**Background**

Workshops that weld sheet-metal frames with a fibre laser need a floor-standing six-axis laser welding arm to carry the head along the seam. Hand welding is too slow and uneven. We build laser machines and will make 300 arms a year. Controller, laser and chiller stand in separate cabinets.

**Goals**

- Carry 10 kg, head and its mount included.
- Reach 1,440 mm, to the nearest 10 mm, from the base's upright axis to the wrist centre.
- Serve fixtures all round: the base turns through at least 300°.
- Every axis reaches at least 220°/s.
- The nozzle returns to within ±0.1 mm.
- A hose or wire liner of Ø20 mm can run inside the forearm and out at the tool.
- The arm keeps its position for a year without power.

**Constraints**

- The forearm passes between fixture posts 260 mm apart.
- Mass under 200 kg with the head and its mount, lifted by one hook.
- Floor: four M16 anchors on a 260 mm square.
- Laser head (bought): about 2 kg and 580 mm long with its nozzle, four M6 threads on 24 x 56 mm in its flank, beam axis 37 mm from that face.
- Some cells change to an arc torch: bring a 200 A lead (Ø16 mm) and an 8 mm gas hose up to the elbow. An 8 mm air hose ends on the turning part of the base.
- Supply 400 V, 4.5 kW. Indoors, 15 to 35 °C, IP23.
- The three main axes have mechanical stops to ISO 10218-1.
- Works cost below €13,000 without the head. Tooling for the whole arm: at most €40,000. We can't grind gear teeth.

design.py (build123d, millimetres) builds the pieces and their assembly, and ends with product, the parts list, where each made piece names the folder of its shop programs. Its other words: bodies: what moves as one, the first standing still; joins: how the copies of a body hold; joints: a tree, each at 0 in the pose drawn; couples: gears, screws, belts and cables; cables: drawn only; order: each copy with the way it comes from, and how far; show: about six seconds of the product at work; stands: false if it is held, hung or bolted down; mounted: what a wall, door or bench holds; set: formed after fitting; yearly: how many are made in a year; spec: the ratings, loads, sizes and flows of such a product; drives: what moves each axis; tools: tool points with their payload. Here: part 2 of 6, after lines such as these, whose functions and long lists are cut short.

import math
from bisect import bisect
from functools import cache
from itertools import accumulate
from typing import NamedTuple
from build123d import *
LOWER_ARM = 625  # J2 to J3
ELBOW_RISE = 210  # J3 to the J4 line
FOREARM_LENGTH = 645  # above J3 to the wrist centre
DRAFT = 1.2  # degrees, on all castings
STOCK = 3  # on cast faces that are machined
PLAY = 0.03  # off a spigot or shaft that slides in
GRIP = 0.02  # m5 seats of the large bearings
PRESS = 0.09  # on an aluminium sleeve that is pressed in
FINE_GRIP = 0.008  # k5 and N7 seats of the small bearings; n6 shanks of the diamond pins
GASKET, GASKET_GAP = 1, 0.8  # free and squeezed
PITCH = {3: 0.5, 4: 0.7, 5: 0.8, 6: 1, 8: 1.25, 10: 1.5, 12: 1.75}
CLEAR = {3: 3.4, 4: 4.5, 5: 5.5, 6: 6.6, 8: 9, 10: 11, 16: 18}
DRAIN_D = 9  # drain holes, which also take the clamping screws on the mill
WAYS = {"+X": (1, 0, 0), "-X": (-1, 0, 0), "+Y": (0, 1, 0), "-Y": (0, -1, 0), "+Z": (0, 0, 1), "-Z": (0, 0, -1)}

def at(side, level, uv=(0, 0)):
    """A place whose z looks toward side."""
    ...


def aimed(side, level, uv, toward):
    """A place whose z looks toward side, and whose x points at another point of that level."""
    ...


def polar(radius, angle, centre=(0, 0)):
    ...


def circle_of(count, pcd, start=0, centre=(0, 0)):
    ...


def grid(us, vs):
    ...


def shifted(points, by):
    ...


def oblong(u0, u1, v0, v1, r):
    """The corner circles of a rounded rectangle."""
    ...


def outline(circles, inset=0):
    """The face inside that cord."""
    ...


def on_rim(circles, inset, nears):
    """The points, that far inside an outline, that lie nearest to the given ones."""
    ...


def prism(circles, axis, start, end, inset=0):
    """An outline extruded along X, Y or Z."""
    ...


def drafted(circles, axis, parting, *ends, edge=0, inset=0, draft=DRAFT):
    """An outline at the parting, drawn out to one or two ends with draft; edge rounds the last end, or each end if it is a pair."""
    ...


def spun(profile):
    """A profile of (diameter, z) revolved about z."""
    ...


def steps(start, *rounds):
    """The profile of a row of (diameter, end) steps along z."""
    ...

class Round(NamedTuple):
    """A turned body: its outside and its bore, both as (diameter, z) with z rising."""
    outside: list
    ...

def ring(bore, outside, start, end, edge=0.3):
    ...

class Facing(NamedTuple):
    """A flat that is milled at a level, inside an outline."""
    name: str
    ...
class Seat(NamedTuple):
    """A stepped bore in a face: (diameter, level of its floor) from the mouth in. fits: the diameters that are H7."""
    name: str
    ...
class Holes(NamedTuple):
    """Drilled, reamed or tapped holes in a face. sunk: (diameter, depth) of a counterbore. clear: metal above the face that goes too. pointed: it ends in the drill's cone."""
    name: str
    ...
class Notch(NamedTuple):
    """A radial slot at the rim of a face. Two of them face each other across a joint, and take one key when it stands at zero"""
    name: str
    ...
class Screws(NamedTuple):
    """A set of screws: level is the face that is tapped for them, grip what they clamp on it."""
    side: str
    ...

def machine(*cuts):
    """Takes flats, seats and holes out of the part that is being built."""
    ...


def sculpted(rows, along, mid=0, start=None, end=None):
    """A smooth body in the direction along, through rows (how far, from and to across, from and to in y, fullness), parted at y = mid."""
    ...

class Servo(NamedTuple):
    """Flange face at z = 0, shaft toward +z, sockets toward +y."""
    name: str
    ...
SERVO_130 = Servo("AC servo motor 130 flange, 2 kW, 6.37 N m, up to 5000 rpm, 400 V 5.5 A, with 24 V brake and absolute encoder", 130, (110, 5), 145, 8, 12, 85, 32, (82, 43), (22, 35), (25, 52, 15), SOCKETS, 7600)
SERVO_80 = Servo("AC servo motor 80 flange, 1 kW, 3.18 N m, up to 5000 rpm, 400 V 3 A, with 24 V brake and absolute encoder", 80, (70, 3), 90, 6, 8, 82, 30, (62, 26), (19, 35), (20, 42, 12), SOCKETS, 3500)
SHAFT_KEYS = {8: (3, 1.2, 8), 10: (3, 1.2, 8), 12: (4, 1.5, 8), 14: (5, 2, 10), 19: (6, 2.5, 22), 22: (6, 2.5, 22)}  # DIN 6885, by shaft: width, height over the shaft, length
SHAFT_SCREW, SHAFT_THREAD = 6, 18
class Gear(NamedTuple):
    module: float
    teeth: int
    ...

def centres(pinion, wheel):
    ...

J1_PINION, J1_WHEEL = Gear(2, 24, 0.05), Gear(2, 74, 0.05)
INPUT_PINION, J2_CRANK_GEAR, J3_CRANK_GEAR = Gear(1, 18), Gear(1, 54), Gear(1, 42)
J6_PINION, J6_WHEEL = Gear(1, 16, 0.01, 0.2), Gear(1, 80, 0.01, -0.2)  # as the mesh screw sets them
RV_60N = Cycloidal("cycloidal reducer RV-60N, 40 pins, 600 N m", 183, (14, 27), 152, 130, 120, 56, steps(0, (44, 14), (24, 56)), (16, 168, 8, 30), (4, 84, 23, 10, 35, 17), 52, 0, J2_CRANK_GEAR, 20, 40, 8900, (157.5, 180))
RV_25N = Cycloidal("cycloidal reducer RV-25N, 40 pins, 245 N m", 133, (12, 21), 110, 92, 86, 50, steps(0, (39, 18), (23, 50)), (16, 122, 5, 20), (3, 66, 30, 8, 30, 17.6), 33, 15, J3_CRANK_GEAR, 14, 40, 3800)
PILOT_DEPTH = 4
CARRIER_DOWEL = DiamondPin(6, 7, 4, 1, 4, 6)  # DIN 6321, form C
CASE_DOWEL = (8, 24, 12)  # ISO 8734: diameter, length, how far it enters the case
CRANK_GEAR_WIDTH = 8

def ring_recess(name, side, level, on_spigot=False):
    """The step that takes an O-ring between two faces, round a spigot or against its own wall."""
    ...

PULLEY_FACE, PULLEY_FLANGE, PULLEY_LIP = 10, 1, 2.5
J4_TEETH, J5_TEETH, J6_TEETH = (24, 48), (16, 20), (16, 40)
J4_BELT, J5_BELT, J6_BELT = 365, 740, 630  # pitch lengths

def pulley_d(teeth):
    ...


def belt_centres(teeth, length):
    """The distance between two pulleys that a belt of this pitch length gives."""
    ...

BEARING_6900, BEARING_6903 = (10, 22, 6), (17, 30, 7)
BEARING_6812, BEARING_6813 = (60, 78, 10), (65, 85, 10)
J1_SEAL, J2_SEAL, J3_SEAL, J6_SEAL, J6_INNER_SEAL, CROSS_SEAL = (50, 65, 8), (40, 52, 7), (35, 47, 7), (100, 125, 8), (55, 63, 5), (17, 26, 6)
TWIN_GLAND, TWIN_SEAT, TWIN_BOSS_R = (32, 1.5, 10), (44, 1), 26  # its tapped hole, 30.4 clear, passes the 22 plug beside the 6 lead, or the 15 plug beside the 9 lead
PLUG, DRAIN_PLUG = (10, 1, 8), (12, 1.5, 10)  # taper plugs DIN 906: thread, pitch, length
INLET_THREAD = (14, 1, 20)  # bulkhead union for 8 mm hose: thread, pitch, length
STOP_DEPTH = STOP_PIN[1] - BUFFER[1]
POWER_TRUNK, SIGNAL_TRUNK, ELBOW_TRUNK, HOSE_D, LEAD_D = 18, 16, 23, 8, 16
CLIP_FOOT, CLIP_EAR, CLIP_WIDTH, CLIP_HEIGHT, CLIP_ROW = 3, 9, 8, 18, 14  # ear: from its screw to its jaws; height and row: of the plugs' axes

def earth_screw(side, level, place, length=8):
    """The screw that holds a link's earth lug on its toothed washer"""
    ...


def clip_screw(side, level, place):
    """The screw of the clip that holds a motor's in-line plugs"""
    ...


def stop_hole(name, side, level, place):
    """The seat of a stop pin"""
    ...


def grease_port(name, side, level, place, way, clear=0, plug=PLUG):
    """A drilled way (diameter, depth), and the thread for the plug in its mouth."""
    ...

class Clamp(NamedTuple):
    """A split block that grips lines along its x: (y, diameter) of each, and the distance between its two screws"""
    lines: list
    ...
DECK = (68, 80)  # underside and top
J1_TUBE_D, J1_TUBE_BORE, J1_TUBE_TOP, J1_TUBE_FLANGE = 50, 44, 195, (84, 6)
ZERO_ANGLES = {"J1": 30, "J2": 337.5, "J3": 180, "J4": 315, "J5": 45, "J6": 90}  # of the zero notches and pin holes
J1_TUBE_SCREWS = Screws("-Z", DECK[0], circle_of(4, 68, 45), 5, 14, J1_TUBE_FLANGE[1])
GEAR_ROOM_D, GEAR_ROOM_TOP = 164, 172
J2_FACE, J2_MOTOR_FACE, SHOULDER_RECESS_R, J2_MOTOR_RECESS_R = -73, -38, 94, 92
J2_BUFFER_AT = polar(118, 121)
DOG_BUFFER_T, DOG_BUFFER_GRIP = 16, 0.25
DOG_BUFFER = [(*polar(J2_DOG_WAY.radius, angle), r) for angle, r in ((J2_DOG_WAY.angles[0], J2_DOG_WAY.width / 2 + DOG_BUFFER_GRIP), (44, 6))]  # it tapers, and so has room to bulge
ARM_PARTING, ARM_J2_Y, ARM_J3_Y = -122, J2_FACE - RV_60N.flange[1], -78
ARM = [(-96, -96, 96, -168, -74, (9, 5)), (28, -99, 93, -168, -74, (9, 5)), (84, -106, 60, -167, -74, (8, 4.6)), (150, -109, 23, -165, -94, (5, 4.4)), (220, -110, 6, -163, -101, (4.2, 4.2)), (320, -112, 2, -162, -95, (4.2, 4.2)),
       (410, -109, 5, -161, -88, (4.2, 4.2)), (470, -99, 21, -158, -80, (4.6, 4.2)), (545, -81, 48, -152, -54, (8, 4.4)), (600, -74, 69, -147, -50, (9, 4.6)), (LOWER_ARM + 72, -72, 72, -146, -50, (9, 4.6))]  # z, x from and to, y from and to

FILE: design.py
ARM_ROOM = [(92, -96, 22, -156, -109, 3.4), (150, -100, 12, -157, -109, 3.6), (220, -102, -2, -155, -109, 3.8), (320, -104, -6, -154, -103, 3.8), (410, -101, -3, -153, -96, 3.8), (470, -91, 12, -150, -89, 3.8), (562, -76, 32, -145, -87, 3.4)]
ARM_WINDOWS = [[(-58, 92, 30), (-44, 128, 34)], [(-22, 498, 24), (-4, 552, 30)]]
WINDOW_FLOOR, WINDOW_FLARE = -132, 9
GUARD_X, GUARD_Y, GUARD_Z = -55, -167, (122, 436)
GUARD_PAD = oblong(-106, -2, 228, 392, 10)
GUARD_EARS, GUARD_EAR_X = (214, 353), 35
GUARD_T = 2
# Two rubber-lined clips hold the harness on the arm. The upper one stands out past its end of the guard's channel, so the loop there bends over rubber
HARNESS_CLIP, CLIP_TAB, HARNESS_X, HARNESS_CLIPS_Z = (2.5, 15, 23.5), 2, GUARD_X - 5, (194, 432)  # band with its lining, width, from its screw to its axis
ARM_PLUGS = [(J2_FACE - 95, [(-37, -9), (-37, -37)]), (-146, shifted([(26, 22), (28, -1), (-32, -20)], (0, LOWER_ARM)))]
PLUG_DIMPLE = (19, 6)
J3_FACE = ARM_J3_Y + RV_25N.flange[1]
J3_BUFFER_AT = polar(95, 241, (0, LOWER_ARM))

# The forward stop of J2, for gravity and the drive's peak together (2000 N m, 24 kN). Two dowels in the reducer's case take that force; three of the case's screws only hold the dog down
DOG_FOOT, DOG_HEIGHT, DOG_RADII, DOG_CORNER = 18, 25, (76.5, 93), 2
DOG_DOWEL_PLAY = 0.1  # the dog is hardened after reaming, and still goes over both dowels
DOG_ANGLE, DOG_ENDS = RV_60N.pin_angles[0] - 180 / RV_60N.case_bolts[0], (-51, 16.25)  # of its first screw; of its tail and its nose, from there
J2_CASE_RING = RV_60N.case_screws("+Y", ARM_J2_Y)
DOG_SCREWS = J2_CASE_RING._replace(points=J2_CASE_RING.points[6:9], length=45, grip=J2_CASE_RING.grip + DOG_FOOT)
J2_CASE_SCREWS = J2_CASE_RING._replace(points=[p for p in J2_CASE_RING.points if p not in DOG_SCREWS.points])
J3_CASE_SCREWS = RV_25N.case_screws("+Y", ARM_J3_Y, (0, LOWER_ARM))
ARM_STOPS = [stop_hole("J2 stop pin", "+Y", ARM_J2_Y, J2_BUFFER_AT), stop_hole("J3 stop pin", "+Y", ARM_J3_Y, J3_BUFFER_AT)]
GUARD_SCREWS = Screws("-Y", GUARD_Y, grid((GUARD_X - GUARD_EAR_X, GUARD_X + GUARD_EAR_X), GUARD_EARS), 5, 12, GUARD_T + 1)
ARM_EARTH = earth_screw("-Y", GUARD_Y, (GUARD_X + 17, 250))
HARNESS_CLIP_SCREWS = Screws("-Y", GUARD_Y, [(HARNESS_X + HARNESS_CLIP[2], z) for z in HARNESS_CLIPS_Z], 5, 12, CLIP_TAB)
ARM_SEATS = [Seat("J2 case spigot", "+Y", ARM_J2_Y, (0, 0), [(RV_60N.spigot_d, J2_FACE - RV_60N.length - 1)], (RV_60N.spigot_d,)),
             Seat("J3 case spigot and gear room", "+Y", ARM_J3_Y, (0, LOWER_ARM), [(RV_25N.spigot_d, J3_FACE - RV_25N.length - 1), (RV_25N.spigot_d - 2, J3_FACE - RV_25N.length - CRANK_GEAR_WIDTH - 4)], (RV_25N.spigot_d,))]
ARM_GEAR_ROOMS = [(142, -151), (104, -129)]  # as cast: diameter, floor
ARM_FACINGS = [Facing("J2 face", "+Y", ARM_J2_Y, oblong(-125, 110, -110, 215, 1), 40), Facing("J3 face", "+Y", ARM_J3_Y, oblong(-115, 85, 440, LOWER_ARM + 85, 1), 40)]
ARM_CUTS = [*ARM_FACINGS, *ARM_SEATS, J2_CASE_RING.tapped("J2 case screws"), J3_CASE_SCREWS.tapped("J3 case screws"), *ARM_STOPS,
            Notch("J2 zero notch", "+Y", ARM_J2_Y, (0, 0), ZERO_ANGLES["J2"], (90, 104)), Notch("J3 zero notch", "+Y", ARM_J3_Y, (0, LOWER_ARM), ZERO_ANGLES["J3"], (66, 82)),
            Facing("guard pad", "-Y", GUARD_Y, oblong(-112, 4, 178, 448, 1), 5), GUARD_SCREWS.tapped("guard screws"), HARNESS_CLIP_SCREWS.tapped("harness clips"), ARM_EARTH.tapped("earth")]
ARM_PORTS = [Holes("grease ports", "-Y", level + PLUG_DIMPLE[1], points, PLUG[0], floor - level - PLUG_DIMPLE[1] + 1, PLUG[1], True) for (level, points), (_, floor) in zip(ARM_PLUGS, ARM_GEAR_ROOMS)]


@cache
def lower_arm_body():
    with BuildPart() as body:
        add(sculpted(ARM, (0, 0, 1), ARM_PARTING, (96, "barrel"), (72, "barrel")))
        add(drafted(GUARD_PAD, "Y", ARM_PARTING, GUARD_Y - 2, edge=5, inset=-1))
        for ear in GUARD_SCREWS.points + HARNESS_CLIP_SCREWS.points:
            if not GUARD_PAD[0][1] < ear[1] < GUARD_PAD[-1][1]:
                add(drafted([(*ear, 11)], "Y", ARM_PARTING - 8, GUARD_Y - 2))
        for face in ARM_FACINGS:
            add(face._replace(level=face.level + STOCK).solids(), mode=Mode.SUBTRACT)
        for level, points in ARM_PLUGS:
            for plug in points:
                add(drafted([(*plug, PLUG_DIMPLE[0] / 2 + 1)], "Y", level - 2, level + PLUG_DIMPLE[1], draft=10), mode=Mode.SUBTRACT)
    return body.part


@cache
def lower_arm_rooms():
    """The hollow with its two windows, and the two reducers' rooms."""
    with BuildPart() as hollow:
        add(sculpted(ARM_ROOM, (0, 0, 1), ARM_PARTING - 6, (34, "dome"), (34, "dome")))
        for ear in GUARD_SCREWS.points + HARNESS_CLIP_SCREWS.points:
            add(drafted([(*ear, 9)], "Y", GUARD_Y, GUARD_Y + 19, edge=4), mode=Mode.SUBTRACT)
        for stop in ARM_STOPS:
            add(drafted([(*stop.centre, 18)], "Y", stop.level, stop.level - STOP_DEPTH - 8, edge=5), mode=Mode.SUBTRACT)
        for window in ARM_WINDOWS:
            add(drafted(window, "Y", GUARD_Y - 6, WINDOW_FLOOR, edge=12, inset=-3, draft=WINDOW_FLARE))
    rooms = [hollow.part]
    for seat, (d, floor) in zip(ARM_SEATS, ARM_GEAR_ROOMS):
        with BuildPart() as room:
            add(drafted([(*seat.centre, d / 2)], "Y", seat.level + STOCK, floor, edge=4))
            add(seat.core(1))
        rooms.append(room.part)
    return rooms


DOG_HOLES, DOG_DOWELS = ([polar(RV_60N.case_bolts[1] / 2, -k * 360 / RV_60N.case_bolts[0]) for k in places] for places in ((0, 1, 2), (0.5, 1.5)))
DOG_CORNERS = [(*polar(radius + s * (DOG_CORNER + s * 0.05), end - way * math.degrees(DOG_CORNER / radius)), DOG_CORNER) for end, way in zip(DOG_ENDS, (-1, 1)) for radius, s in zip(DOG_RADII, (1, -1))]
DOG = [*DOG_CORNERS[:2], (0, 0, DOG_RADII[1]), *DOG_CORNERS[:1:-1], (0, 0, -DOG_RADII[0])]
DOG_CUTS = [Facing("screw seat", "+Z", DOG_FOOT, oblong(34, 108, -86, 8, 10), DOG_HEIGHT, True), Holes("screws", "+Z", DOG_FOOT, DOG_HOLES, CLEAR[8], DOG_FOOT + 1, through=True),
            Holes("dowels", "+Z", DOG_FOOT, DOG_DOWELS, CASE_DOWEL[0] + DOG_DOWEL_PLAY, DOG_FOOT + 1, through=True, reamed=True)]


def make_stop_dog():
    return plate(DOG, "Z", 0, DOG_HEIGHT, DOG_CUTS)


def make_stop_buffer():
    return plate(DOG_BUFFER, "Z", 0, DOG_BUFFER_T, ())


def make_lower_arm():
    with BuildPart() as arm:
        add(lower_arm_body())
        for room in lower_arm_rooms():
            add(room, mode=Mode.SUBTRACT)
        machine(*ARM_CUTS, *ARM_PORTS)
    return arm.part


# ---------------------------------------------------------------- elbow housing, from J3
J4_AT = (0, ELBOW_RISE)  # y, z
ELBOW_R, ELBOW_RIM, ELBOW_BACK, ELBOW_RECESS_R = 78, ARM_J3_Y + 2, 24, 69
J3_MOTOR_FACE, J3_MOTOR_RECESS_R = -27, 58
NECK_ANGLE = 45
NECK = [(-30, -62, 66, -50, 20, 3.5), (10, -72, 82, -58, 26, 3.5), (50, -58, 88, -62, 34, 3.5), (95, -44, 89, -63, 42, 3.4), (160, -42, 90, -60, 48, 3.2), (225, -48, 90, -52, 48, 2.8), (282, -20, 90, -36, 36, 2.3)]  # along, across from and to, y from and to
NECK_ROOM = [(78, -40, 78, -54, 30, 3.2), (130, -34, 81, -54, 38, 3.2), (185, -36, 80, -48, 40, 3), (235, -30, 62, -40, 38, 2.6)]
TOP_LUGS = [(-90, 3, 3), (46, 3, 3), (46, 93, 3), (2, 98, -2), (-4, 102, 3), (-60, 102, 3), (-65, 69, -2), (-71, 64, 3), (-76, 48, -2), (-90, 43, 3)]
LUG_Y = (-46, 20)
J3_STOPS, J3_STOP_R = [polar(84, 133), polar(84, 339)], 11
NECK_BOSS = polar(84, 7)
FEEDER_HOLES = [(6, 86), (24, 85), (-83, 34)]
BARREL_R, BARREL_REAR, BARREL_FRONT, BARREL_ROOM_R = 73, 72, 271, 64
J4_MOTOR_Y = belt_centres(J4_TEETH, J4_BELT)
POD = [(*J4_AT, BARREL_R), (J4_MOTOR_Y + 18, ELBOW_RISE - 28, 31), (J4_MOTOR_Y + 18, ELBOW_RISE + 28, 31)]
POD_FRONT, POD_EDGE, REAR_WALL = 226, 18, 11
BULKHEAD = (100, 114)
J4_MOTOR_WINDOW = oblong(J4_MOTOR_Y - 35, J4_MOTOR_Y + 35, ELBOW_RISE - 32, ELBOW_RISE + 32, 6)
J4_CABLE_HOLES, J4_CABLE_HOLE_D = [polar(53, a, J4_AT) for a in (166, 194)], 16
DOME_Y = -80
DOME_RIM = [(113, 138, 26), (196, 168, 50), (188, 225, 58), (130, 240, 43)]
DOME_WINDOWS = [oblong(120, 182, 196, 262, 16), oblong(178, 206, 140, 182, 12)]
ELBOW_CLAMP, ELBOW_CLAMP_AT = Clamp([(0, ELBOW_TRUNK)], 36, 33), (144, 169)
SPOUT_END, SPOUT_Y, SPOUT_TILT, SPOUT_R, SPOUT_SLOT = (91, 116), -116, 18, 24, 40  # the spout is open toward the rim, so the dome goes over the wired harness
SPOUT = Pos(SPOUT_END[0], SPOUT_Y, SPOUT_END[1]) * Rot(0, -NECK_ANGLE - 90, 0) * Rot(SPOUT_TILT, 0, 0)  # z looks out of the spout
# The collar stands on a bracket that stays on the housing and closes the spout's end
COLLAR_BRACKET_T, COLLAR_FOOT, COLLAR_SEAT = 2, (36, 42), 2.3  # its foot: width, length; the collar's shoulder, from the spout's end
COLLAR_RISE = (DOME_Y - GASKET_GAP - SPOUT_Y) / math.cos(math.radians(SPOUT_TILT)) + COLLAR_SEAT * math.tan(math.radians(SPOUT_TILT))
COLLAR_BRACKET = SPOUT * Pos(0, COLLAR_RISE, COLLAR_SEAT) * Rot(-90 - SPOUT_TILT, 180, 0)  # the foot lies on z = 0 and points along y
COLLAR_FOOT_HOLES = [(-10, 34), (10, 34)]
J3_GLAND_AT, J3_GLAND_Y = (104, 62), 50
J4_FACE = 275  # the reducer's output
J4_CASE = (132, 250, 262, 110, 212)  # flange diameter, from, to; spigot diameter, its rear end
J4_OUTPUT_D = 104
J4_PLATE_T = 5

WASHER_M8 = ("Washer M8", 1.6)  # hardened, 300 HV
J3_CARRIER_SCREWS = RV_25N.carrier_screws("+Y", J3_FACE)
J3_WEB = J3_CARRIER_SCREWS.seat() - WASHER_M8[1]
J3_SEAL_Y = J3_WEB - J3_SEAL[2]
J3_PORT = grease_port("J3 outlet", "-Z", 1 - ELBOW_R, (0, J3_SEAL_Y - 3.5), (4.5, ELBOW_R - J3_SEAL[1] / 2 + 3), 1)
J3_MOTOR_SCREWS = Screws("+Y", J3_MOTOR_FACE, circle_of(4, SERVO_80.pcd, 0), SERVO_80.screw, 20, SERVO_80.flange)
J4_CASE_SCREWS = Screws("+X", J4_CASE[1], circle_of(12, 121, 15, J4_AT), 5, 22, J4_CASE[2] - J4_CASE[1])
J4_PLATE_SCREWS = Screws("-X", BULKHEAD[0], grid((J4_MOTOR_Y - 12, J4_MOTOR_Y + 12), (ELBOW_RISE - 39, ELBOW_RISE + 39)), 5, 14, J4_PLATE_T + 1)
J4_KEEPER_SCREWS = Screws("-X", BULKHEAD[0], circle_of(2, 95, 90, J4_AT), 4, 10, 1, "ISO7380")
REAR_COVER_SEAT, DOME_SEAT = 9, 8  # under the screws' heads
REAR_SCREWS = Screws("-X", BARREL_REAR, on_rim(POD, 5, [(y, ELBOW_RISE + z * s) for s in (-1, 1) for y, z in ((-64, 30), (-10, 70), (64, 62), (138, 34))]), 4, 16, REAR_COVER_SEAT)
DOME_SCREWS = Screws("-Y", DOME_Y, on_rim(DOME_RIM, 5, [(90, 231), (90, 178), (135, 280), (180, 280), (242, 226), (242, 184), (180, 120)]), 4, 16, DOME_SEAT)
ELBOW_CLAMP_SCREWS = Screws("-Y", DOME_Y, ELBOW_CLAMP.holes(NECK_ANGLE, ELBOW_CLAMP_AT), 5, 40, ELBOW_CLAMP.height)
ELBOW_EARTH = earth_screw("-Y", DOME_Y, (222, 205))
COLLAR_SCREWS = Screws("-Y", DOME_Y, [tuple((COLLAR_BRACKET * Pos(*p)).position)[::2] for p in COLLAR_FOOT_HOLES], 4, 10, COLLAR_BRACKET_T + GASKET_GAP, "ISO7380")
NECK_SCREW = Screws("-Y", ELBOW_RIM + 4, [polar(3, 7, NECK_BOSS)], 5, 8, 0, "ISO7380")  # it blanks the hole for a cable guide
J4_CLIP_SCREW = clip_screw("-Y", DOME_Y, (201, 230))
# A tie on the bulkhead holds the J4 motor's leads off the hollow pulley's shaft, which they pass on their way to the dome
TIE_R, TIE_ANGLE, TIE_REACH, TIE_LOOP = 50, 45, 10, (9, 1.2, 5)  # place of its screw; from there to its loop; the loop's bore, band and width
J4_TIE_SCREW = clip_screw("+X", BULKHEAD[1], polar(TIE_R, TIE_ANGLE, J4_AT))
J4_TIE = aimed("+X", BULKHEAD[1], J4_TIE_SCREW.points[0], polar(TIE_REACH, TIE_ANGLE, J4_TIE_SCREW.points[0]))
J3_SEAT = Seat("carrier pilot", "-Y", J3_FACE - PILOT_DEPTH, (0, 0), [(RV_25N.pilot_d, J3_FACE), ring_recess("J3 carrier", "-Y", J3_FACE), (J3_SEAL[1] - 4, J3_WEB + 4)], (RV_25N.pilot_d,))
J3_MOTOR_SEAT = Seat("motor pilot and seal seat", "+Y", J3_MOTOR_FACE, (0, 0), [(SERVO_80.pilot[0], J3_WEB), (J3_SEAL[1], J3_SEAL_Y)], (SERVO_80.pilot[0], J3_SEAL[1]))
J4_SEAT = Seat("reducer seat", "+X", BARREL_FRONT, J4_AT, [(J4_CASE[0] + 2, J4_CASE[1]), (J4_CASE[3], J4_CASE[1] - 20)], (J4_CASE[3],))
J4_BEARING_SEAT = Seat("bearing seat", "-X", BULKHEAD[0], J4_AT, [(BEARING_6813[1], BULKHEAD[0] + BEARING_6813[2]), (BEARING_6813[1] - 6, BULKHEAD[1] + 1)], (BEARING_6813[1],))

ELBOW_CUTS = [
    Facing("J3 rim", "-Y", ELBOW_RIM, [(0, 0, ELBOW_R + 3)]),
    Facing("carrier pad", "-Y", J3_FACE - PILOT_DEPTH, [(0, 0, RV_25N.carrier_d / 2 + 7)], 5),
    J3_SEAT,
    Holes("carrier screws", "-Y", J3_FACE, J3_CARRIER_SCREWS.points, CLEAR[J3_CARRIER_SCREWS.d], J3_CARRIER_SCREWS.grip + 1, through=True),
    RV_25N.dowel_hole("-Y", J3_FACE),
    Notch("J3 zero notch", "-Y", ELBOW_RIM, (0, 0), ZERO_ANGLES["J3"], (ELBOW_RECESS_R - 2, ELBOW_R + 7)),
    Facing("dome seat", "-Y", DOME_Y, oblong(80, 252, 105, 290, 1)),
    DOME_SCREWS.tapped("dome screws"),
    COLLAR_SCREWS.tapped("collar bracket"),
    ELBOW_CLAMP_SCREWS.tapped("clamp screws", 9),
    ELBOW_EARTH.tapped("earth"),
    J4_CLIP_SCREW.tapped("clip screw", 9),
    Facing("motor seat", "+Y", J3_MOTOR_FACE, [(0, 0, J3_MOTOR_RECESS_R - 3)], 5),
    J3_MOTOR_SEAT,
    J3_CARRIER_SCREWS._replace(grip=J3_WEB - J3_FACE).passing("screw heads", (18, J3_MOTOR_FACE - J3_WEB)),
    Holes("J3 gland", "+Y", J3_GLAND_Y + 1, [J3_GLAND_AT], TWIN_GLAND[0], 26, TWIN_GLAND[1], True, sunk=TWIN_SEAT),
    Facing("barrel front", "+X", BARREL_FRONT, [(*J4_AT, BARREL_R + 8)]),
    J4_SEAT,
    J4_CASE_SCREWS.tapped("reducer screws"),
    Notch("J4 zero notch", "+X", BARREL_FRONT, J4_AT, ZERO_ANGLES["J4"], (BARREL_R - 8, BARREL_R + 7)),
    Facing("barrel rear", "-X", BARREL_REAR, oblong(-78, 146, ELBOW_RISE - 76, ELBOW_RISE + 78, 1)),
    Facing("bearing face", "-X", BULKHEAD[0], [(*J4_AT, 56)], 4, True),
    Facing("motor plate seat", "-X", BULKHEAD[0], oblong(J4_MOTOR_Y - 42, J4_MOTOR_Y + 36, ELBOW_RISE - 46, ELBOW_RISE + 46, 18), 4, True),
    J4_BEARING_SEAT,
    Holes("cable ways", "-X", BULKHEAD[0] - 2, J4_CABLE_HOLES, J4_CABLE_HOLE_D, BULKHEAD[1] - BULKHEAD[0] + 3, through=True),
    REAR_SCREWS.tapped("cover screws"),
]
ELBOW_JIG_HOLES = [J3_MOTOR_SCREWS.tapped("motor screws"), NECK_SCREW.tapped("guide screw"), *J3_PORT,
                   *(screws.tapped("bulkhead screws", BULKHEAD[1] - BULKHEAD[0] + 1) for screws in (J4_PLATE_SCREWS, J4_KEEPER_SCREWS, J4_TIE_SCREW._replace(side="-X", level=BULKHEAD[0])))]
ELBOW_FEEDER_HOLES = Holes("feeder holes", "-Y", LUG_Y[0], FEEDER_HOLES, DRAIN_D, LUG_Y[1] - LUG_Y[0] + 14, through=True)


@cache
def elbow_body():
    along = (math.cos(math.radians(NECK_ANGLE)), 0, math.sin(math.radians(NECK_ANGLE)))
    with BuildPart() as body:
        # barrel, and the pod for the J4 motor beside it
        add(drafted(POD, "X", BARREL_REAR - 8, POD_FRONT + 4, edge=POD_EDGE, draft=0))
        add(drafted(oblong(BARREL_REAR - 6, POD_FRONT + 3, 100, 320, 10), "Y", 0, -90, 160, draft=1), mode=Mode.INTERSECT)
        add(prism([(*J4_AT, BARREL_R)], "X", 150, BARREL_FRONT + 8) & drafted(oblong(140, BARREL_FRONT + STOCK + 1, 100, 320, 10), "Y", 0, -90, 90, draft=1))
        add(drafted(DOME_RIM, "Y", 0, DOME_Y - STOCK, 22, edge=4, inset=-1.7))
        add(sculpted(NECK, along))
        # J3 boss with its lugs
        add(drafted([(0, 0, ELBOW_R + 1)], "Y", 0, ELBOW_RIM - STOCK, ELBOW_BACK, edge=6))
        add(drafted(TOP_LUGS, "Y", 0, *LUG_Y))
        for stop in (*J3_STOPS, NECK_BOSS):
            add(drafted([(*stop, J3_STOP_R)], "Y", 0, ELBOW_RIM + 4))
        add(drafted([(*J3_GLAND_AT, TWIN_BOSS_R)], "Y", 0, J3_GLAND_Y + 1))
        add(spun([(0, 0), (RV_25N.pilot_d - 10, 0), (RV_25N.pilot_d - 6, STOCK), (RV_25N.carrier_d + 6, STOCK), (RV_25N.carrier_d + 12, -1), (2 * ELBOW_RECESS_R - 4, -1),
                  (2 * ELBOW_RECESS_R - 1, 1), (2 * ELBOW_RECESS_R + 1, 25), (0, 25)]).moved(at("-Y", J3_FACE - PILOT_DEPTH)), mode=Mode.SUBTRACT)
    return body.part


@cache
def elbow_rooms():
    """The hollow of barrel, pod and neck, and the J3 motor's recess."""
    along = (math.cos(math.radians(NECK_ANGLE)), 0, math.sin(math.radians(NECK_ANGLE)))
    with BuildPart() as hollow:
        add(drafted(POD, "X", BULKHEAD[1], POD_FRONT - 8, edge=POD_EDGE - 8, inset=BARREL_R - BARREL_ROOM_R, draft=0))
        add(prism([(*J4_AT, J4_CASE[3] / 2 + 3)], "X", POD_FRONT - 12, J4_CASE[1] - 19))
        add(J4_SEAT.core(2, 6, 10))
        add(prism(POD, "X", BARREL_REAR - 8, BULKHEAD[0] - 2, inset=REAR_WALL))
        add(prism([(*J4_AT, BEARING_6813[1] / 2 - 6)], "X", BULKHEAD[0] - 4, BULKHEAD[1] + 2))
        add(prism(J4_MOTOR_WINDOW, "X", BULKHEAD[0] - 4, BULKHEAD[1] + 2))
        add(prism(oblong(BULKHEAD[1] + 2, 212, 130, 266, 24), "Y", DOME_Y + 8, -10))
        for window in DOME_WINDOWS:
            add(prism(window, "Y", DOME_Y - STOCK - 2, DOME_Y + 10))
        add(sculpted(NECK_ROOM, along, -8, (30, "dome")))
    with BuildPart() as recess:
        add(spun([(0, 3), (2 * J3_MOTOR_RECESS_R - 12, 3), (2 * J3_MOTOR_RECESS_R - 7, -1), (2 * J3_MOTOR_RECESS_R - 3, -1), (2 * J3_MOTOR_RECESS_R, 2), (2 * J3_MOTOR_RECESS_R + 1, 66), (0, 66)]).moved(at("+Y", J3_MOTOR_FACE)))
        add(J3_MOTOR_SEAT.core(1, 5))
    return hollow.part, recess.part


def make_elbow_housing():
    with BuildPart() as elbow:
        add(elbow_body())
        for room in elbow_rooms():
            add(room, mode=Mode.SUBTRACT)
        machine(*ELBOW_CUTS, ELBOW_FEEDER_HOLES, *ELBOW_JIG_HOLES)
    return elbow.part


# ---------------------------------------------------------------- forearm, from J5
ROOT_X = J4_FACE - 3 - FOREARM_LENGTH
ROOT_FLANGE, ROOT_SPOT, ROOT_FLUTE_R = 19, (15, 2), 9  # as cast; the spot faces under the washers; the flutes in the channel that lead to them
WASHER_M6, J4_DOWEL_AT = ("Washer M6", 1.6), (0, -41)  # hardened, 300 HV
SIDE = [(0, 0, 60), (-215, -520, 600), (-357, 65, 14), (-344, -1, 27), (-160, -325, -300)]
SIDE_Y, FORK_Y, FORK_END = 86, 71, -160
FUNNEL = [(ROOT_X + 4, -71, 71, -71, 71, 2), (-356, -70, 70, -72, 72, 2), (-341, -65, 64, -73, 73, 2.15), (-318, -55, 48, -74, 74, 2.6), (-292, -45, 37, -75, 75, 3.2), (-265, -40, 30, -74, 74, 3.6), (-232, -35, 19, -70, 70, 3.6)]  # x, downward from and to, y from and to
ROOT_LUG = oblong(ROOT_X - 1, ROOT_X + 15, -80, -60, 3)
CHANNEL_R, CHANNEL_TOP, CHANNEL_OPEN = 47, 25, -323
MOTOR_Z = 52
MOTOR_ROOM, MOTOR_ROOM_Y = oblong(ROOT_X + ROOT_FLANGE, FORK_END - 10, 30, 74, 3), 70
J5_MOTOR_AT = (-math.sqrt(belt_centres(J5_TEETH, J5_BELT) ** 2 - MOTOR_Z ** 2), MOTOR_Z)
J6_MOTOR_AT = (-math.sqrt(belt_centres(J6_TEETH, J6_BELT) ** 2 - MOTOR_Z ** 2), MOTOR_Z)
SIDE_POCKETS = [(oblong(-338, -180, -13, 21, 12), 55), ([(-138, 4, 12), (-74, -10, 14), (-74, 42, 14), (-138, 50, 12)], 78)]
TOP_BOSS, TOP_BOSS_Z = (-176, 0), 87
LEAD_HOLE_AT = (-324, 4)  # the wrist motors' leads leave the channel where it is still closed, for the pockets under the covers
LEAD_WAY = Facing("lead way", "+Y", 58, oblong(-228, -186, 6, 50, 10), 32, True)  # from the far pocket to the J6 motor, under the J5 belt
ZERO_PIN = (3, 46.5)  # diameter, radius; it goes through fork and cheek when the wrist stands square to the forearm
BORE = 50  # the hollow through J4 and J6
WRIST_PLATE_T, WRIST_PLATE_EARS = 4, 30
J5_CASE = (93, 81, 89, 70, 43)  # flange diameter, from, to; body diameter, its inner end
J5_FACE, J5_OUTPUT_D = 38, 52
J5_BEARING_Y = -84
COVER_Y, COVER_WALL, COVER_SEAT, COVER_BOSS_R, COVER_NOTCH = 118, 4, 8, 8, 11

J4_OUTPUT_SCREWS = Screws("+X", J4_FACE - FOREARM_LENGTH, circle_of(8, 82, 22.5), 6, 30, ROOT_FLANGE - 3 - ROOT_SPOT[1] + WASHER_M6[1])
ROOT_SPOTS = Holes("washer seats", "+X", ROOT_X + ROOT_FLANGE, J4_OUTPUT_SCREWS.points, *ROOT_SPOT, clear=3)
J5_CASE_SCREWS = Screws("+Y", J5_CASE[1], circle_of(6, 82, 30), 5, 10, 3)
J5_PLATE_SCREWS = Screws("+Y", SIDE_Y, shifted([(-WRIST_PLATE_EARS, 0), (WRIST_PLATE_EARS, 0)], J5_MOTOR_AT), 4, 12, WRIST_PLATE_T + 0.8)
J6_PLATE_SCREWS = J5_PLATE_SCREWS._replace(side="-Y", level=-SIDE_Y, points=shifted([(-WRIST_PLATE_EARS, 0), (WRIST_PLATE_EARS, 0)], J6_MOTOR_AT))
COVER_POINTS = on_rim(SIDE, 4.5, [(-366, 74), (-282, 78), (-196, 76), (-107, 68), (-24, 60), (56, 0), (-34, -46), (-108, -26), (-196, -22), (-285, -24), (-361, -20)])
COVER_SCREWS = {s: Screws(side, s * SIDE_Y, COVER_POINTS, 4, 16, COVER_SEAT) for s, side in ((-1, "-Y"), (1, "+Y"))}
TOP_SCREWS = Screws("+Z", TOP_BOSS_Z, [TOP_BOSS], 8, 10, 0)
FOREARM_EARTH = earth_screw("-Y", -SIDE_POCKETS[0][1], (-246, 11))
WRIST_CLIP_SCREWS = {axis: clip_screw(side, s * SIDE_POCKETS[0][1], (-282 - s * CLIP_EAR, -2)) for axis, s, side in (("J5", -1, "-Y"), ("J6", 1, "+Y"))}
LEAD_HOLES = [Holes("lead hole", side, s * SIDE_POCKETS[0][1], [LEAD_HOLE_AT], J4_CABLE_HOLE_D, 14, through=True) for s, side in ((-1, "-Y"), (1, "+Y"))]
ACCESS_HOLES = Holes("driver holes", "+X", FORK_END + 1, [p for p in J4_OUTPUT_SCREWS.points if p[1] > CHANNEL_TOP], ROOT_SPOT[0] + 1, 14, through=True)
J5_SEAT = Seat("reducer seat", "+Y", SIDE_Y, (0, 0), [(J5_CASE[0] + 1, J5_CASE[1]), (J5_CASE[3], FORK_Y - 1)], (J5_CASE[3],))
J5_BEARING_SEAT = Seat("bearing seat", "-Y", -SIDE_Y, (0, 0), [(BEARING_6813[1], J5_BEARING_Y + BEARING_6813[2] + 0.5), (BEARING_6813[1] - 6, 1 - FORK_Y)], (BEARING_6813[1],))  # the bearing floats
ROOT_SEAT = Seat("pilot and bore", "-X", ROOT_X, (0, 0), [(J4_OUTPUT_D, J4_OUTPUT_SCREWS.level), (BORE + 2, ROOT_X + ROOT_FLANGE + 1)], (J4_OUTPUT_D,))
FOREARM_CUTS = [
    Facing("far side", "+Y", SIDE_Y, oblong(ROOT_X - 6, 66, -66, 86, 1)),
    J5_SEAT,
    J5_CASE_SCREWS.tapped("reducer screws", J5_CASE[1] - FORK_Y + 1),
    J5_PLATE_SCREWS.tapped("motor plate screws"),
    COVER_SCREWS[1].tapped("cover screws"),
    Facing("near side", "-Y", -SIDE_Y, oblong(ROOT_X - 6, 66, -66, 86, 1)),
    J5_BEARING_SEAT,
    J6_PLATE_SCREWS.tapped("motor plate screws"),
    COVER_SCREWS[-1].tapped("cover screws"),
    Holes("zero pin", "-Y", -SIDE_Y, [polar(ZERO_PIN[1], ZERO_ANGLES["J5"])], ZERO_PIN[0], SIDE_Y - FORK_Y + 1, through=True, reamed=True),
    LEAD_WAY, *LEAD_HOLES,
    Facing("root", "-X", ROOT_X, oblong(-92, 92, -84, 86, 1)),
    ROOT_SEAT,
    Holes("output screws", "-X", J4_OUTPUT_SCREWS.level, J4_OUTPUT_SCREWS.points, CLEAR[6], J4_OUTPUT_SCREWS.grip + 1, through=True),
    CARRIER_DOWEL.seat("output dowel", "-X", J4_OUTPUT_SCREWS.level, J4_DOWEL_AT),
    Notch("J4 zero notch", "-X", ROOT_X, (0, 0), ZERO_ANGLES["J4"], (BARREL_R - 7, BARREL_R + 7)),
]
FOREARM_JIG_HOLES = [ACCESS_HOLES, TOP_SCREWS.tapped("top boss", TOP_BOSS_Z - 73), FOREARM_EARTH.tapped("earth", 11), *(screw.tapped("clip screw", 12) for screw in WRIST_CLIP_SCREWS.values())]


@cache
def forearm_body():
    with BuildPart() as body:
        add(drafted(SIDE, "Y", 0, -SIDE_Y - STOCK, SIDE_Y + STOCK, inset=-1.8))
        add(prism([(0, 0, BARREL_R)], "X", ROOT_X - 8, ROOT_X + 12) & drafted(oblong(ROOT_X - STOCK - 1, ROOT_X + 11, -100, 100, 5), "Y", 0, -90, 90, draft=1))
        add(sculpted(FUNNEL, (1, 0, 0)))
        add(drafted(ROOT_LUG, "Y", 0, -8, 8))
        add(spun([(0, 74), (30, 74), (19, TOP_BOSS_Z), (0, TOP_BOSS_Z)]).moved(Pos(*TOP_BOSS)))
        for s in (-1, 1):
            for pocket, floor in SIDE_POCKETS:
                add(drafted(pocket, "Y", s * (SIDE_Y + STOCK + 1), s * floor, edge=4, draft=2), mode=Mode.SUBTRACT)
    return body.part


@cache
def forearm_rooms():
    """The channel with the fork, and the motors' room, which opens only under the covers."""
    with BuildPart() as channel:
        add(prism([(0, 0, CHANNEL_R)], "X", ROOT_X + ROOT_FLANGE, FORK_END + 5))
        for y, z in J4_OUTPUT_SCREWS.points:
            if z < CHANNEL_TOP:
                add(prism([(y, z, ROOT_FLUTE_R)], "X", ROOT_X + ROOT_FLANGE, FORK_END + 5))
        add(prism(oblong(-60, 60, CHANNEL_TOP, 60, 0), "X", ROOT_X, 0), mode=Mode.SUBTRACT)
        add(prism(oblong(CHANNEL_OPEN, FORK_END + 60, -CHANNEL_R + 3, CHANNEL_R - 3, 36), "Z", -70, 0))
        add(prism(oblong(FORK_END, 96, -FORK_Y, FORK_Y, 26), "Z", -70, 90))
        add(prism([(0, 0, BORE / 2 - 2)], "X", ROOT_X - STOCK - 2, ROOT_X + ROOT_FLANGE + 1))
        add(prism([(0, 0, J5_CASE[3] / 2 - STOCK)], "Y", FORK_Y - 1, SIDE_Y + STOCK))
        add(prism([(0, 0, BEARING_6813[1] / 2 - 6)], "Y", -SIDE_Y - STOCK, 1 - FORK_Y))
    with BuildPart() as motors:
        add(prism(MOTOR_ROOM, "Y", -MOTOR_ROOM_Y, MOTOR_ROOM_Y))
        for x, z in (J5_MOTOR_AT, J6_MOTOR_AT):
            add(prism(oblong(x - 23, x + 23, z - 21.5, z + 21.5, 3), "Y", -SIDE_Y - STOCK, SIDE_Y + STOCK))
    return channel.part, motors.part


def make_forearm():
    with BuildPart() as forearm:
        add(forearm_body())
        for room in forearm_rooms():
            add(room, mode=Mode.SUBTRACT)
        machine(*FOREARM_CUTS, *FOREARM_JIG_HOLES, ROOT_SPOTS)
    return forearm.part


# ---------------------------------------------------------------- wrist housing, from J5
WRIST_R, WRIST_BOTTOM, CHEEK_R, CHEEK_Y, SLOT_Y, SLOT_FLOOR = 68, -98, 50, 69, 26, -50
WRIST_SHOULDER = [(2 * WRIST_R, -62), (112, -36), (92, -15)]
BEVEL_ROOM_D, BEVEL_CAP_Y, BEVEL_SHOULDER_D = 47, -28, 44
J6_SHAFT_AT = (0, -centres(J6_PINION, J6_WHEEL))
RU_85 = (55, 120, 15, 65, 105)  # crossed roller bearing: bore, outside, width, inner and outer pitch circles
RU_85_TOP, GEAR_ROOF, J6_BEARING_TOP = -73, -57, -25
J6_SPACER = ring(BEARING_6900[1] - 3.5, BEARING_6900[1] - PLAY, GEAR_ROOF + BEARING_6900[2], J6_BEARING_TOP - BEARING_6900[2])
J6_INNER_SPACER = ring(BEARING_6900[0] + 0.1, 13, *(z for _, z in J6_SPACER.outside))  # ground to one length with the outer spacer
J6_SPACER_Z = (GEAR_ROOF + J6_BEARING_TOP) / 2
NIPPLE_AT = (0, -66)

J5_OUTPUT_SCREWS = Screws("-Y", J5_FACE, circle_of(8, 32, 22.5), 6, 14, 5.5)
TRUNNION_SCREWS = Screws("-Y", -CHEEK_Y, circle_of(4, 55, 45), 4, 20, 12)
WRIST_BLANK_SCREWS = Screws("-Y", -42, [(-39, -46)], 5, 8, 0, "ISO7380")  # it blanks the hole for a cable guide
RU_85_SCREWS = Screws("-Z", RU_85_TOP, circle_of(8, RU_85[4], 22.5), 5, 18, RU_85[2] - 5.4)
# The output bearing can shift in its room. With its screws just loose, the mesh screw pushes it toward the pinion until the flange's play is least and it still turns all round;
# its screws are then tightened from the tool's side. Wear is taken up in the same way
J6_SHIFT = 0.2
J6_SEAT = Seat("seal seat, bearing room and gear room", "-Z", WRIST_BOTTOM, (0, 0), [(J6_SEAL[1], WRIST_BOTTOM + J6_SEAL[2]), (RU_85[1] + 2 * J6_SHIFT, RU_85_TOP), (86, GEAR_ROOF), (BORE + 6, SLOT_FLOOR + 2)],
               (J6_SEAL[1], RU_85[1] + 2 * J6_SHIFT))
MESH_SCREW = Holes("mesh screw", "+Y", WRIST_R, [(0, RU_85_TOP - RU_85[2] / 2)], 5, WRIST_R - RU_85[1] / 2 + 1, PITCH[5], True)
J5_OUTPUT_SEAT = Seat("reducer recess and pilot", "+Y", CHEEK_Y, (0, 0), [(J5_CASE[3] + 5, J5_FACE + 3), (J5_OUTPUT_D, J5_FACE)], (J5_OUTPUT_D,))
BEVEL_SEAT = Seat("bevel room", "-Y", -CHEEK_Y, (0, 0), [(BEVEL_ROOM_D, BEVEL_CAP_Y), (BEVEL_SHOULDER_D, 1 - SLOT_Y)], (BEVEL_ROOM_D,))
WRIST_CUTS = [
    Facing("far cheek", "+Y", CHEEK_Y, [(0, 0, CHEEK_R + 4)]),
    J5_OUTPUT_SEAT,
    Holes("tooling hole", "+Y", J5_FACE, [(0, 0)], 10, J5_FACE - SLOT_Y + 2, through=True, reamed=True),  # the bevel room is bored true to it
    Facing("near cheek", "-Y", -CHEEK_Y, [(0, 0, CHEEK_R + 4)]),
    BEVEL_SEAT,
    J5_OUTPUT_SCREWS.passing("output screws", (11, 6.5)),
    TRUNNION_SCREWS.tapped("trunnion screws")._replace(depth=9),
    Holes("zero pin", "-Y", -CHEEK_Y, [polar(ZERO_PIN[1], ZERO_ANGLES["J5"])], ZERO_PIN[0], 8, reamed=True),
    WRIST_BLANK_SCREWS.tapped("guide screw")._replace(level=WRIST_BLANK_SCREWS.level - 14, depth=23, sunk=(11, 14)),
    Facing("bottom", "-Z", WRIST_BOTTOM, [(0, 0, WRIST_R + 4)]),
    J6_SEAT,
    Seat("inner seal seat", "-Z", GEAR_ROOF, (0, 0), [(J6_INNER_SEAL[1], GEAR_ROOF + J6_INNER_SEAL[2])], (J6_INNER_SEAL[1],)),
    Seat("pinion shaft seats", "-Z", RU_85_TOP, J6_SHAFT_AT, [(BEARING_6900[1] + 1.5, GEAR_ROOF), (BEARING_6900[1] - FINE_GRIP, J6_BEARING_TOP), (BEARING_6900[1] - 3, -16)], (BEARING_6900[1] - FINE_GRIP,)),
    RU_85_SCREWS.tapped("bearing screws"),
    Notch("J6 zero notch", "-Z", WRIST_BOTTOM, (0, 0), ZERO_ANGLES["J6"], (WRIST_R - 1, WRIST_R + 7)),
]
# Grease goes in at the ring gear, rises through the pinion shaft's open bearings to the bevels, and leaves by the plug over them, whose hole also lets a driver reach the bevel wheel's screw
WRIST_OUTLET = Holes("grease outlet", "+Z", CHEEK_R - 0.5, [J6_SHAFT_AT], PLUG[0], CHEEK_R - BEVEL_ROOM_D / 2 + 1, PLUG[1], True, clear=1)
WRIST_JIG_HOLES = [Holes("grease port", "+X", WRIST_R, [NIPPLE_AT], 6, 30, PITCH[6], True), Holes("spacer screw", "+X", 37, [(J6_SHAFT_AT[1], J6_SPACER_Z)], 5, 27, PITCH[5], True), WRIST_OUTLET, MESH_SCREW]


@cache
def wrist_body():
    with BuildPart() as body:
        add(prism([(0, 0, CHEEK_R)], "Y", -CHEEK_Y - 8, CHEEK_Y + 8))
        add(spun([(0, WRIST_BOTTOM - 8), (2 * WRIST_R, WRIST_BOTTOM - 8), *WRIST_SHOULDER, (0, WRIST_SHOULDER[-1][1])]))
        add(drafted(oblong(-CHEEK_Y - STOCK - 1, CHEEK_Y + STOCK + 1, WRIST_BOTTOM - STOCK - 1, 70, 3), "X", 0, -80, 80), mode=Mode.INTERSECT)
        add(drafted(oblong(-SLOT_Y, SLOT_Y, SLOT_FLOOR, 80, 8), "X", 0, -80, 80, draft=-DRAFT), mode=Mode.SUBTRACT)
    return body.part


@cache
def wrist_rooms():
    return J6_SEAT._replace(rounds=J6_SEAT.rounds[1:]).core(3, STOCK + 1, 6), J5_OUTPUT_SEAT.core(1, STOCK + 1), BEVEL_SEAT._replace(rounds=BEVEL_SEAT.rounds[1:]).core(1, STOCK + 1, 6)


def make_wrist_housing():
    with BuildPart() as wrist:
        add(wrist_body())
        for room in wrist_rooms():
            add(room, mode=Mode.SUBTRACT)
        machine(*WRIST_CUTS, *WRIST_JIG_HOLES)
    return wrist.part


# ---------------------------------------------------------------- cast covers
COVER_STOCK = 2
DOME_RIM_Y, REAR_RIM_X = DOME_Y - GASKET_GAP, BARREL_REAR - GASKET_GAP
DOME_CENTRE, DOME_TOP = (168, 200), -135
DOME = [(DOME_RIM_Y + COVER_STOCK, 1.002), (-89, 0.985), (-101, 0.935), (-113, 0.86), (-124, 0.76), (-132, 0.64), (DOME_TOP, 0.53)]  # y, size
DOME_INSIDE = [(DOME_RIM_Y + COVER_STOCK, 0.948), (-88, 0.932), (-99, 0.885), (-110, 0.815), (-120.5, 0.725), (-128, 0.615), (DOME_TOP + COVER_WALL, 0.51)]
DOME_PORT_X, DOME_PORT_Y, DOME_PORT_Z = 84, -93, (210, 158)
REAR_COVER_X, REAR_COVER_R, REAR_HOLE = 44, 12, 56
DOME_CUTS = [Facing("rim", "+Y", DOME_RIM_Y, oblong(60, 252, 88, 290, 1)), DOME_SCREWS.passing("screws", (10, 30))]
SPOUT_FACE = Facing("spout", "+Z", 0, oblong(-30, 30, -30, 46, 1))
DOME_PORTS = [Holes("port", "-X", DOME_PORT_X, [(DOME_PORT_Y, z)], d, 20, pitch, True, clear=1) for z, (d, pitch, _) in zip(DOME_PORT_Z, (INLET_THREAD, PLUG))]
SPOUT_FLARE = [(COVER_STOCK, SPOUT_R, 0), (-12, 25, 0), (-30, 29, 3), (-62, 40, 8)]  # along its axis, half its width, drop of its arch
REAR_COVER_CUTS = [Facing("rim", "+X", REAR_RIM_X, oblong(-78, 146, ELBOW_RISE - 78, ELBOW_RISE + 78, 1)), REAR_SCREWS.passing("screws", (COVER_NOTCH, BARREL_REAR - REAR_COVER_X - REAR_COVER_SEAT)),
                   Seat("hollow way", "-X", REAR_COVER_X, J4_AT, [(REAR_HOLE, REAR_COVER_X + COVER_WALL + 1)])]


def forearm_cover_cuts(s):
    screws = COVER_SCREWS[s]
    return [Facing("rim", "+Y" if s < 0 else "-Y", s * (SIDE_Y + GASKET_GAP), oblong(ROOT_X - 6, 66, -66, 86, 1)), screws.passing("screws", (COVER_NOTCH, COVER_Y - SIDE_Y - COVER_SEAT))]


COVER_MIDDLE, BEVEL_REACH = 10, 139  # the middle of the forearm's height, over the J4 line; how far to the side the bevels would meet


def cover_bevel(inset=0):
    """A rhombus along the forearm, twice as high as wide, that takes off the covers' outer edges: so they pass the fixture posts at any angle of J4."""
    half = BEVEL_REACH - inset * math.sqrt(5) / 2
    return prism([(half, COVER_MIDDLE, 0), (0, COVER_MIDDLE + 2 * half, 0), (-half, COVER_MIDDLE, 0), (0, COVER_MIDDLE - 2 * half, 0)], "X", ROOT_X - 6, 66)


@cache
def forearm_cover_shell(s):
    """The body and the room of the cover on the side s."""
    rim = s * (SIDE_Y + GASKET_GAP - COVER_STOCK)
    with BuildPart() as body:
        add(drafted(SIDE, "Y", rim, s * COVER_Y, edge=5))
        add(cover_bevel(), mode=Mode.INTERSECT)
    with BuildPart() as room:
        add(drafted(SIDE, "Y", rim, s * (COVER_Y - COVER_WALL), edge=2, inset=COVER_WALL))
        add(cover_bevel(COVER_WALL), mode=Mode.INTERSECT)
        for boss in COVER_POINTS:
            add(prism([(*boss, COVER_BOSS_R)], "Y", rim - s, s * COVER_Y), mode=Mode.SUBTRACT)
    return body.part, room.part


def forearm_cover(s):
    body, room = forearm_cover_shell(s)
    with BuildPart() as cover:
        add(body)
        add(room, mode=Mode.SUBTRACT)
        machine(*forearm_cover_cuts(s))
    return cover.part


def make_near_forearm_cover():
    return forearm_cover(-1)


def make_far_forearm_cover():
    with BuildPart() as cover:
        add(mirror(forearm_cover(-1), Plane.XZ, mode=Mode.PRIVATE))
    return cover.part


def arch(half, top, foot, draft=2 * DRAFT):
    """An arched boss that stands on the parting, across z: v runs from the centre of the arch down to the foot."""
    spread = half + (foot - top) * math.tan(math.radians(draft)) + 0.1
    return [(0, top, half), (spread, foot, 0), (-spread, foot, 0)]


@cache
def dome_shell():
    def crown(levels):
        return Solid.make_loft([outline([(DOME_CENTRE[0] + (u - DOME_CENTRE[0]) * f, DOME_CENTRE[1] + (v - DOME_CENTRE[1]) * f, r * f) for u, v, r in DOME_RIM]).outer_wire().moved(at("-Y", y)) for y, f in levels])

    rim = DOME_RIM_Y + COVER_STOCK
    with BuildPart() as body:
        add(crown(DOME))
        add(Solid.make_loft([outline(arch(half, top, rim - SPOUT_Y + 6)).outer_wire().moved(SPOUT * Pos(0, 0, z)) for z, half, top in SPOUT_FLARE]) & prism(oblong(0, 300, 0, 300, 0), "Y", rim, 2 * DOME_TOP))
        for z, port in zip(DOME_PORT_Z, DOME_PORTS):
            add(prism(arch(port.d / 2 + 4, 0, rim - DOME_PORT_Y), "Z", -20, 0).moved(Pos(DOME_PORT_X, DOME_PORT_Y, z) * Rot(0, -90, 0)))
    with BuildPart() as room:
        add(crown(DOME_INSIDE))
        add(prism(arch(SPOUT_SLOT / 2, 0, 50, 1), "Z", -50, COVER_STOCK).moved(SPOUT) & prism(oblong(0, 300, 0, 300, 0), "Y", rim, 2 * DOME_TOP))
        for boss in DOME_SCREWS.points:
            add(prism([(*boss, COVER_BOSS_R + 1)], "Y", rim + 1, DOME_TOP), mode=Mode.SUBTRACT)
    return body.part, room.part


def make_elbow_dome():
    body, room = dome_shell()
    with BuildPart() as dome:
        add(body)
        add(room, mode=Mode.SUBTRACT)
        machine(*DOME_CUTS, *DOME_PORTS)
        add(SPOUT_FACE.solids()[0].moved(SPOUT), mode=Mode.SUBTRACT)
    return dome.part


@cache
def rear_cover_shell():
    rim = REAR_RIM_X + COVER_STOCK
    with BuildPart() as room:
        add(drafted(POD, "X", rim, REAR_COVER_X + COVER_WALL, edge=REAR_COVER_R - COVER_WALL, inset=COVER_WALL))
        for boss in REAR_SCREWS.points:
            add(prism([(*boss, COVER_BOSS_R + 0.5)], "X", rim + 1, REAR_COVER_X), mode=Mode.SUBTRACT)
    return drafted(POD, "X", rim, REAR_COVER_X, edge=REAR_COVER_R), room.part


def make_elbow_rear_cover():
    body, room = rear_cover_shell()
    with BuildPart() as cover:
        add(body)
        add(room, mode=Mode.SUBTRACT)
        machine(*REAR_COVER_CUTS)
    return cover.part


# ---------------------------------------------------------------- gears, shafts and pulleys
def half_tooth(gear, radius, teeth=None):
    """Half the angle that an involute tooth of 20 degrees spans at that radius."""
    pitch_r, pressure = gear.module * (teeth or gear.teeth) / 2, math.radians(20)
    there = math.acos(min(pitch_r * math.cos(pressure) / radius, 1))
    thick = gear.module * (math.pi / 2 + 2 * gear.shift * math.tan(pressure)) - gear.backlash
    return math.degrees(thick / 2 / pitch_r + math.tan(pressure) - pressure - math.tan(there) + there)


def gear_face(gear):
    """A spur gear with a tooth on x."""
    root, tip = gear.root_d() / 2, gear.tip_d() / 2
    low = max(root + 0.3 * gear.module, gear.pitch_d() / 2 * math.cos(math.radians(20)))
    flank = [(r, half_tooth(gear, r)) for r in (low, (low + tip) / 2, tip)]
    foot = min(flank[0][1] + math.degrees(0.2 * gear.module / root), 170 / gear.teeth)
    edges = []
    for k in range(gear.teeth):
        middle, following = 360 * k / gear.teeth, 360 * (k + 1) / gear.teeth
        rise, fall = ([polar(r, middle + s * a) for r, a in flank] for s in (-1, 1))
        gap = [polar(root, a) for a in (middle + foot, following - foot)]
        edges += [Edge.make_three_point_arc(*rise), Edge.make_line(rise[2], fall[2]), Edge.make_three_point_arc(*fall[::-1]), Edge.make_line(fall[0], gap[0]), Edge.make_line(*gap), Edge.make_line(gap[1], polar(low, following - flank[0][1]))]
    return Face(Wire(edges))


def cut_teeth(gear, start, end):
    """Takes the tooth gaps out of the part that is being built."""
    gaps = Face(Wire.make_circle(gear.tip_d() / 2 + 1), [gear_face(gear).outer_wire()])
    extrude(gaps.moved(Pos(0, 0, start)), end - start, dir=(0, 0, 1), mode=Mode.SUBTRACT, clean=False)


def blank_d(gear):
    return gear.tip_d() - 0.06


def key_on(d, end):
    """The parallel key of a shaft, on x, up to that level."""
    width, height, length = SHAFT_KEYS[d]
    return prism([(0, end - length + width / 2, (width - PLAY) / 2), (0, end - width / 2, (width - PLAY) / 2)], "X", d / 2 + height - width, d / 2 + height)

def pin_hole(side, across, z, d):
    return Holes("pin", side, sum(WAYS[side]) * across / 2, [(0, z)], d, across + 1, through=True)


HUB_START = 7


class InputGear(NamedTuple):
    """A pinion on a motor's keyed shaft, with z = 0 at the motor's flange."""
    gear: Gear
    motor: Servo
    hub: tuple  # diameter, end
    teeth: tuple  # from, to
    screw: int

    def round(self):
        start = HUB_START
        neck = [(int(self.gear.root_d()), self.teeth[0])] if self.hub[1] < self.teeth[0] else []
        return Round(steps(start, self.hub, *neck, (blank_d(self.gear), self.teeth[1])), steps(start, self.motor.shaft, (CLEAR[SHAFT_SCREW], self.teeth[1])))

    def keyway(self):
        """Width, how far from the axis its round back begins, from, to."""
        width, height, _ = SHAFT_KEYS[self.motor.shaft[0]]
        return width, self.motor.shaft[0] / 2 + height, HUB_START, self.motor.shaft[1] - 3.5

    def screws(self, washer=0):
        return Screws("+Z", self.motor.shaft[1], [(0, 0)], SHAFT_SCREW, self.screw, self.teeth[1] - self.motor.shaft[1] + washer)


J1_INPUT = InputGear(J1_PINION, SERVO_130, (40, 27), (27, 45), 25)
J2_INPUT = InputGear(INPUT_PINION, SERVO_130, (J2_SEAL[0], 46), (91, 102), 80)
J3_INPUT = InputGear(INPUT_PINION, SERVO_80, (J3_SEAL[0], 44), (80, 91), 70)
CENTRE_GEAR_Z = (154, 170)
CENTRE_GEAR = Round(steps(CENTRE_GEAR_Z[0] - 3, (60 - PLAY, CENTRE_GEAR_Z[0]), (blank_d(J1_WHEEL), CENTRE_GEAR_Z[1]), (65, GEAR_ROOM_TOP), (BEARING_6812[0] + GRIP, GEAR_ROOM_TOP + BEARING_6812[2])),
                    steps(CENTRE_GEAR_Z[0] - 3, (53, GEAR_ROOM_TOP + BEARING_6812[2])))
CENTRE_GEAR_SCREWS = Screws("+Z", CENTRE_GEAR_Z[0], circle_of(6, 88), 5, 16, 10)
CENTRE_GEAR_HOLES = [CENTRE_GEAR_SCREWS.passing("screws", (10, CENTRE_GEAR_Z[1] - CENTRE_GEAR_Z[0] - CENTRE_GEAR_SCREWS.grip))]
CABLE_TUBE = Round(steps(J1_TUBE_SCREWS.seat(), (J1_TUBE_FLANGE[0], DECK[0]), (J1_TUBE_D - PLAY, J1_TUBE_TOP)), steps(J1_TUBE_SCREWS.seat(), (J1_TUBE_BORE, J1_TUBE_TOP)))
CABLE_TUBE_HOLES = [J1_TUBE_SCREWS.passing("screws")]
BUSH_BORE, BUSH_COLLAR = 40, 3
TUBE_BUSH = Round(steps(-10, (J1_TUBE_BORE + PRESS, 0), (J1_TUBE_D - 1, BUSH_COLLAR)), [(BUSH_BORE + 1, -10), (BUSH_BORE, -8), (BUSH_BORE, -3), (BUSH_BORE + 2, 1), (BUSH_BORE + 6, BUSH_COLLAR)])  # keeps the lines off the tube's wall and edges

J4_BELT_X = 84  # where the teeth begin
J4_HUB = (62, 204, 220, 56)  # the reducer's input: socket diameter, from, to; bore
J4_DOG = (8, 10)  # width, depth
SNAP_RING, SNAP_RING_X = (63.8, 1.6, 1.5, 2.3), BULKHEAD[0] + BEARING_6813[2]  # SW 65: groove diameter, its width; the ring's thickness, its depth
J4_PULLEY = Round(steps(J4_BELT_X, (pulley_d(J4_TEETH[1]), J4_BELT_X + PULLEY_FACE), (pulley_d(J4_TEETH[1]) + 2 * PULLEY_LIP, J4_BELT_X + PULLEY_FACE + PULLEY_FLANGE), (70, BULKHEAD[0]),
                        (BEARING_6813[0] + GRIP, SNAP_RING_X), (SNAP_RING[0], SNAP_RING_X + SNAP_RING[1]), (BEARING_6813[0] + GRIP, BULKHEAD[1]), (J4_HUB[0] - 2 * PLAY, J4_HUB[2] - 0.5)),
                  steps(J4_BELT_X, (J4_HUB[3], J4_HUB[2] - 0.5)), 0.3)
LINER_FLANGE, LINER_REAR = (66, 3), 80
LINER = Round(steps(LINER_REAR, (BORE + 4, J4_FACE - LINER_FLANGE[1]), (LINER_FLANGE[0] + PRESS, J4_FACE)), steps(LINER_REAR, (BORE, J4_FACE)))
WRIST_BELT_Y = 91.75  # the belts' inner edge
SET_SCREW = 4
TEETH_END, FLANGE_PLAY = PULLEY_FLANGE + PULLEY_FACE, 0.2
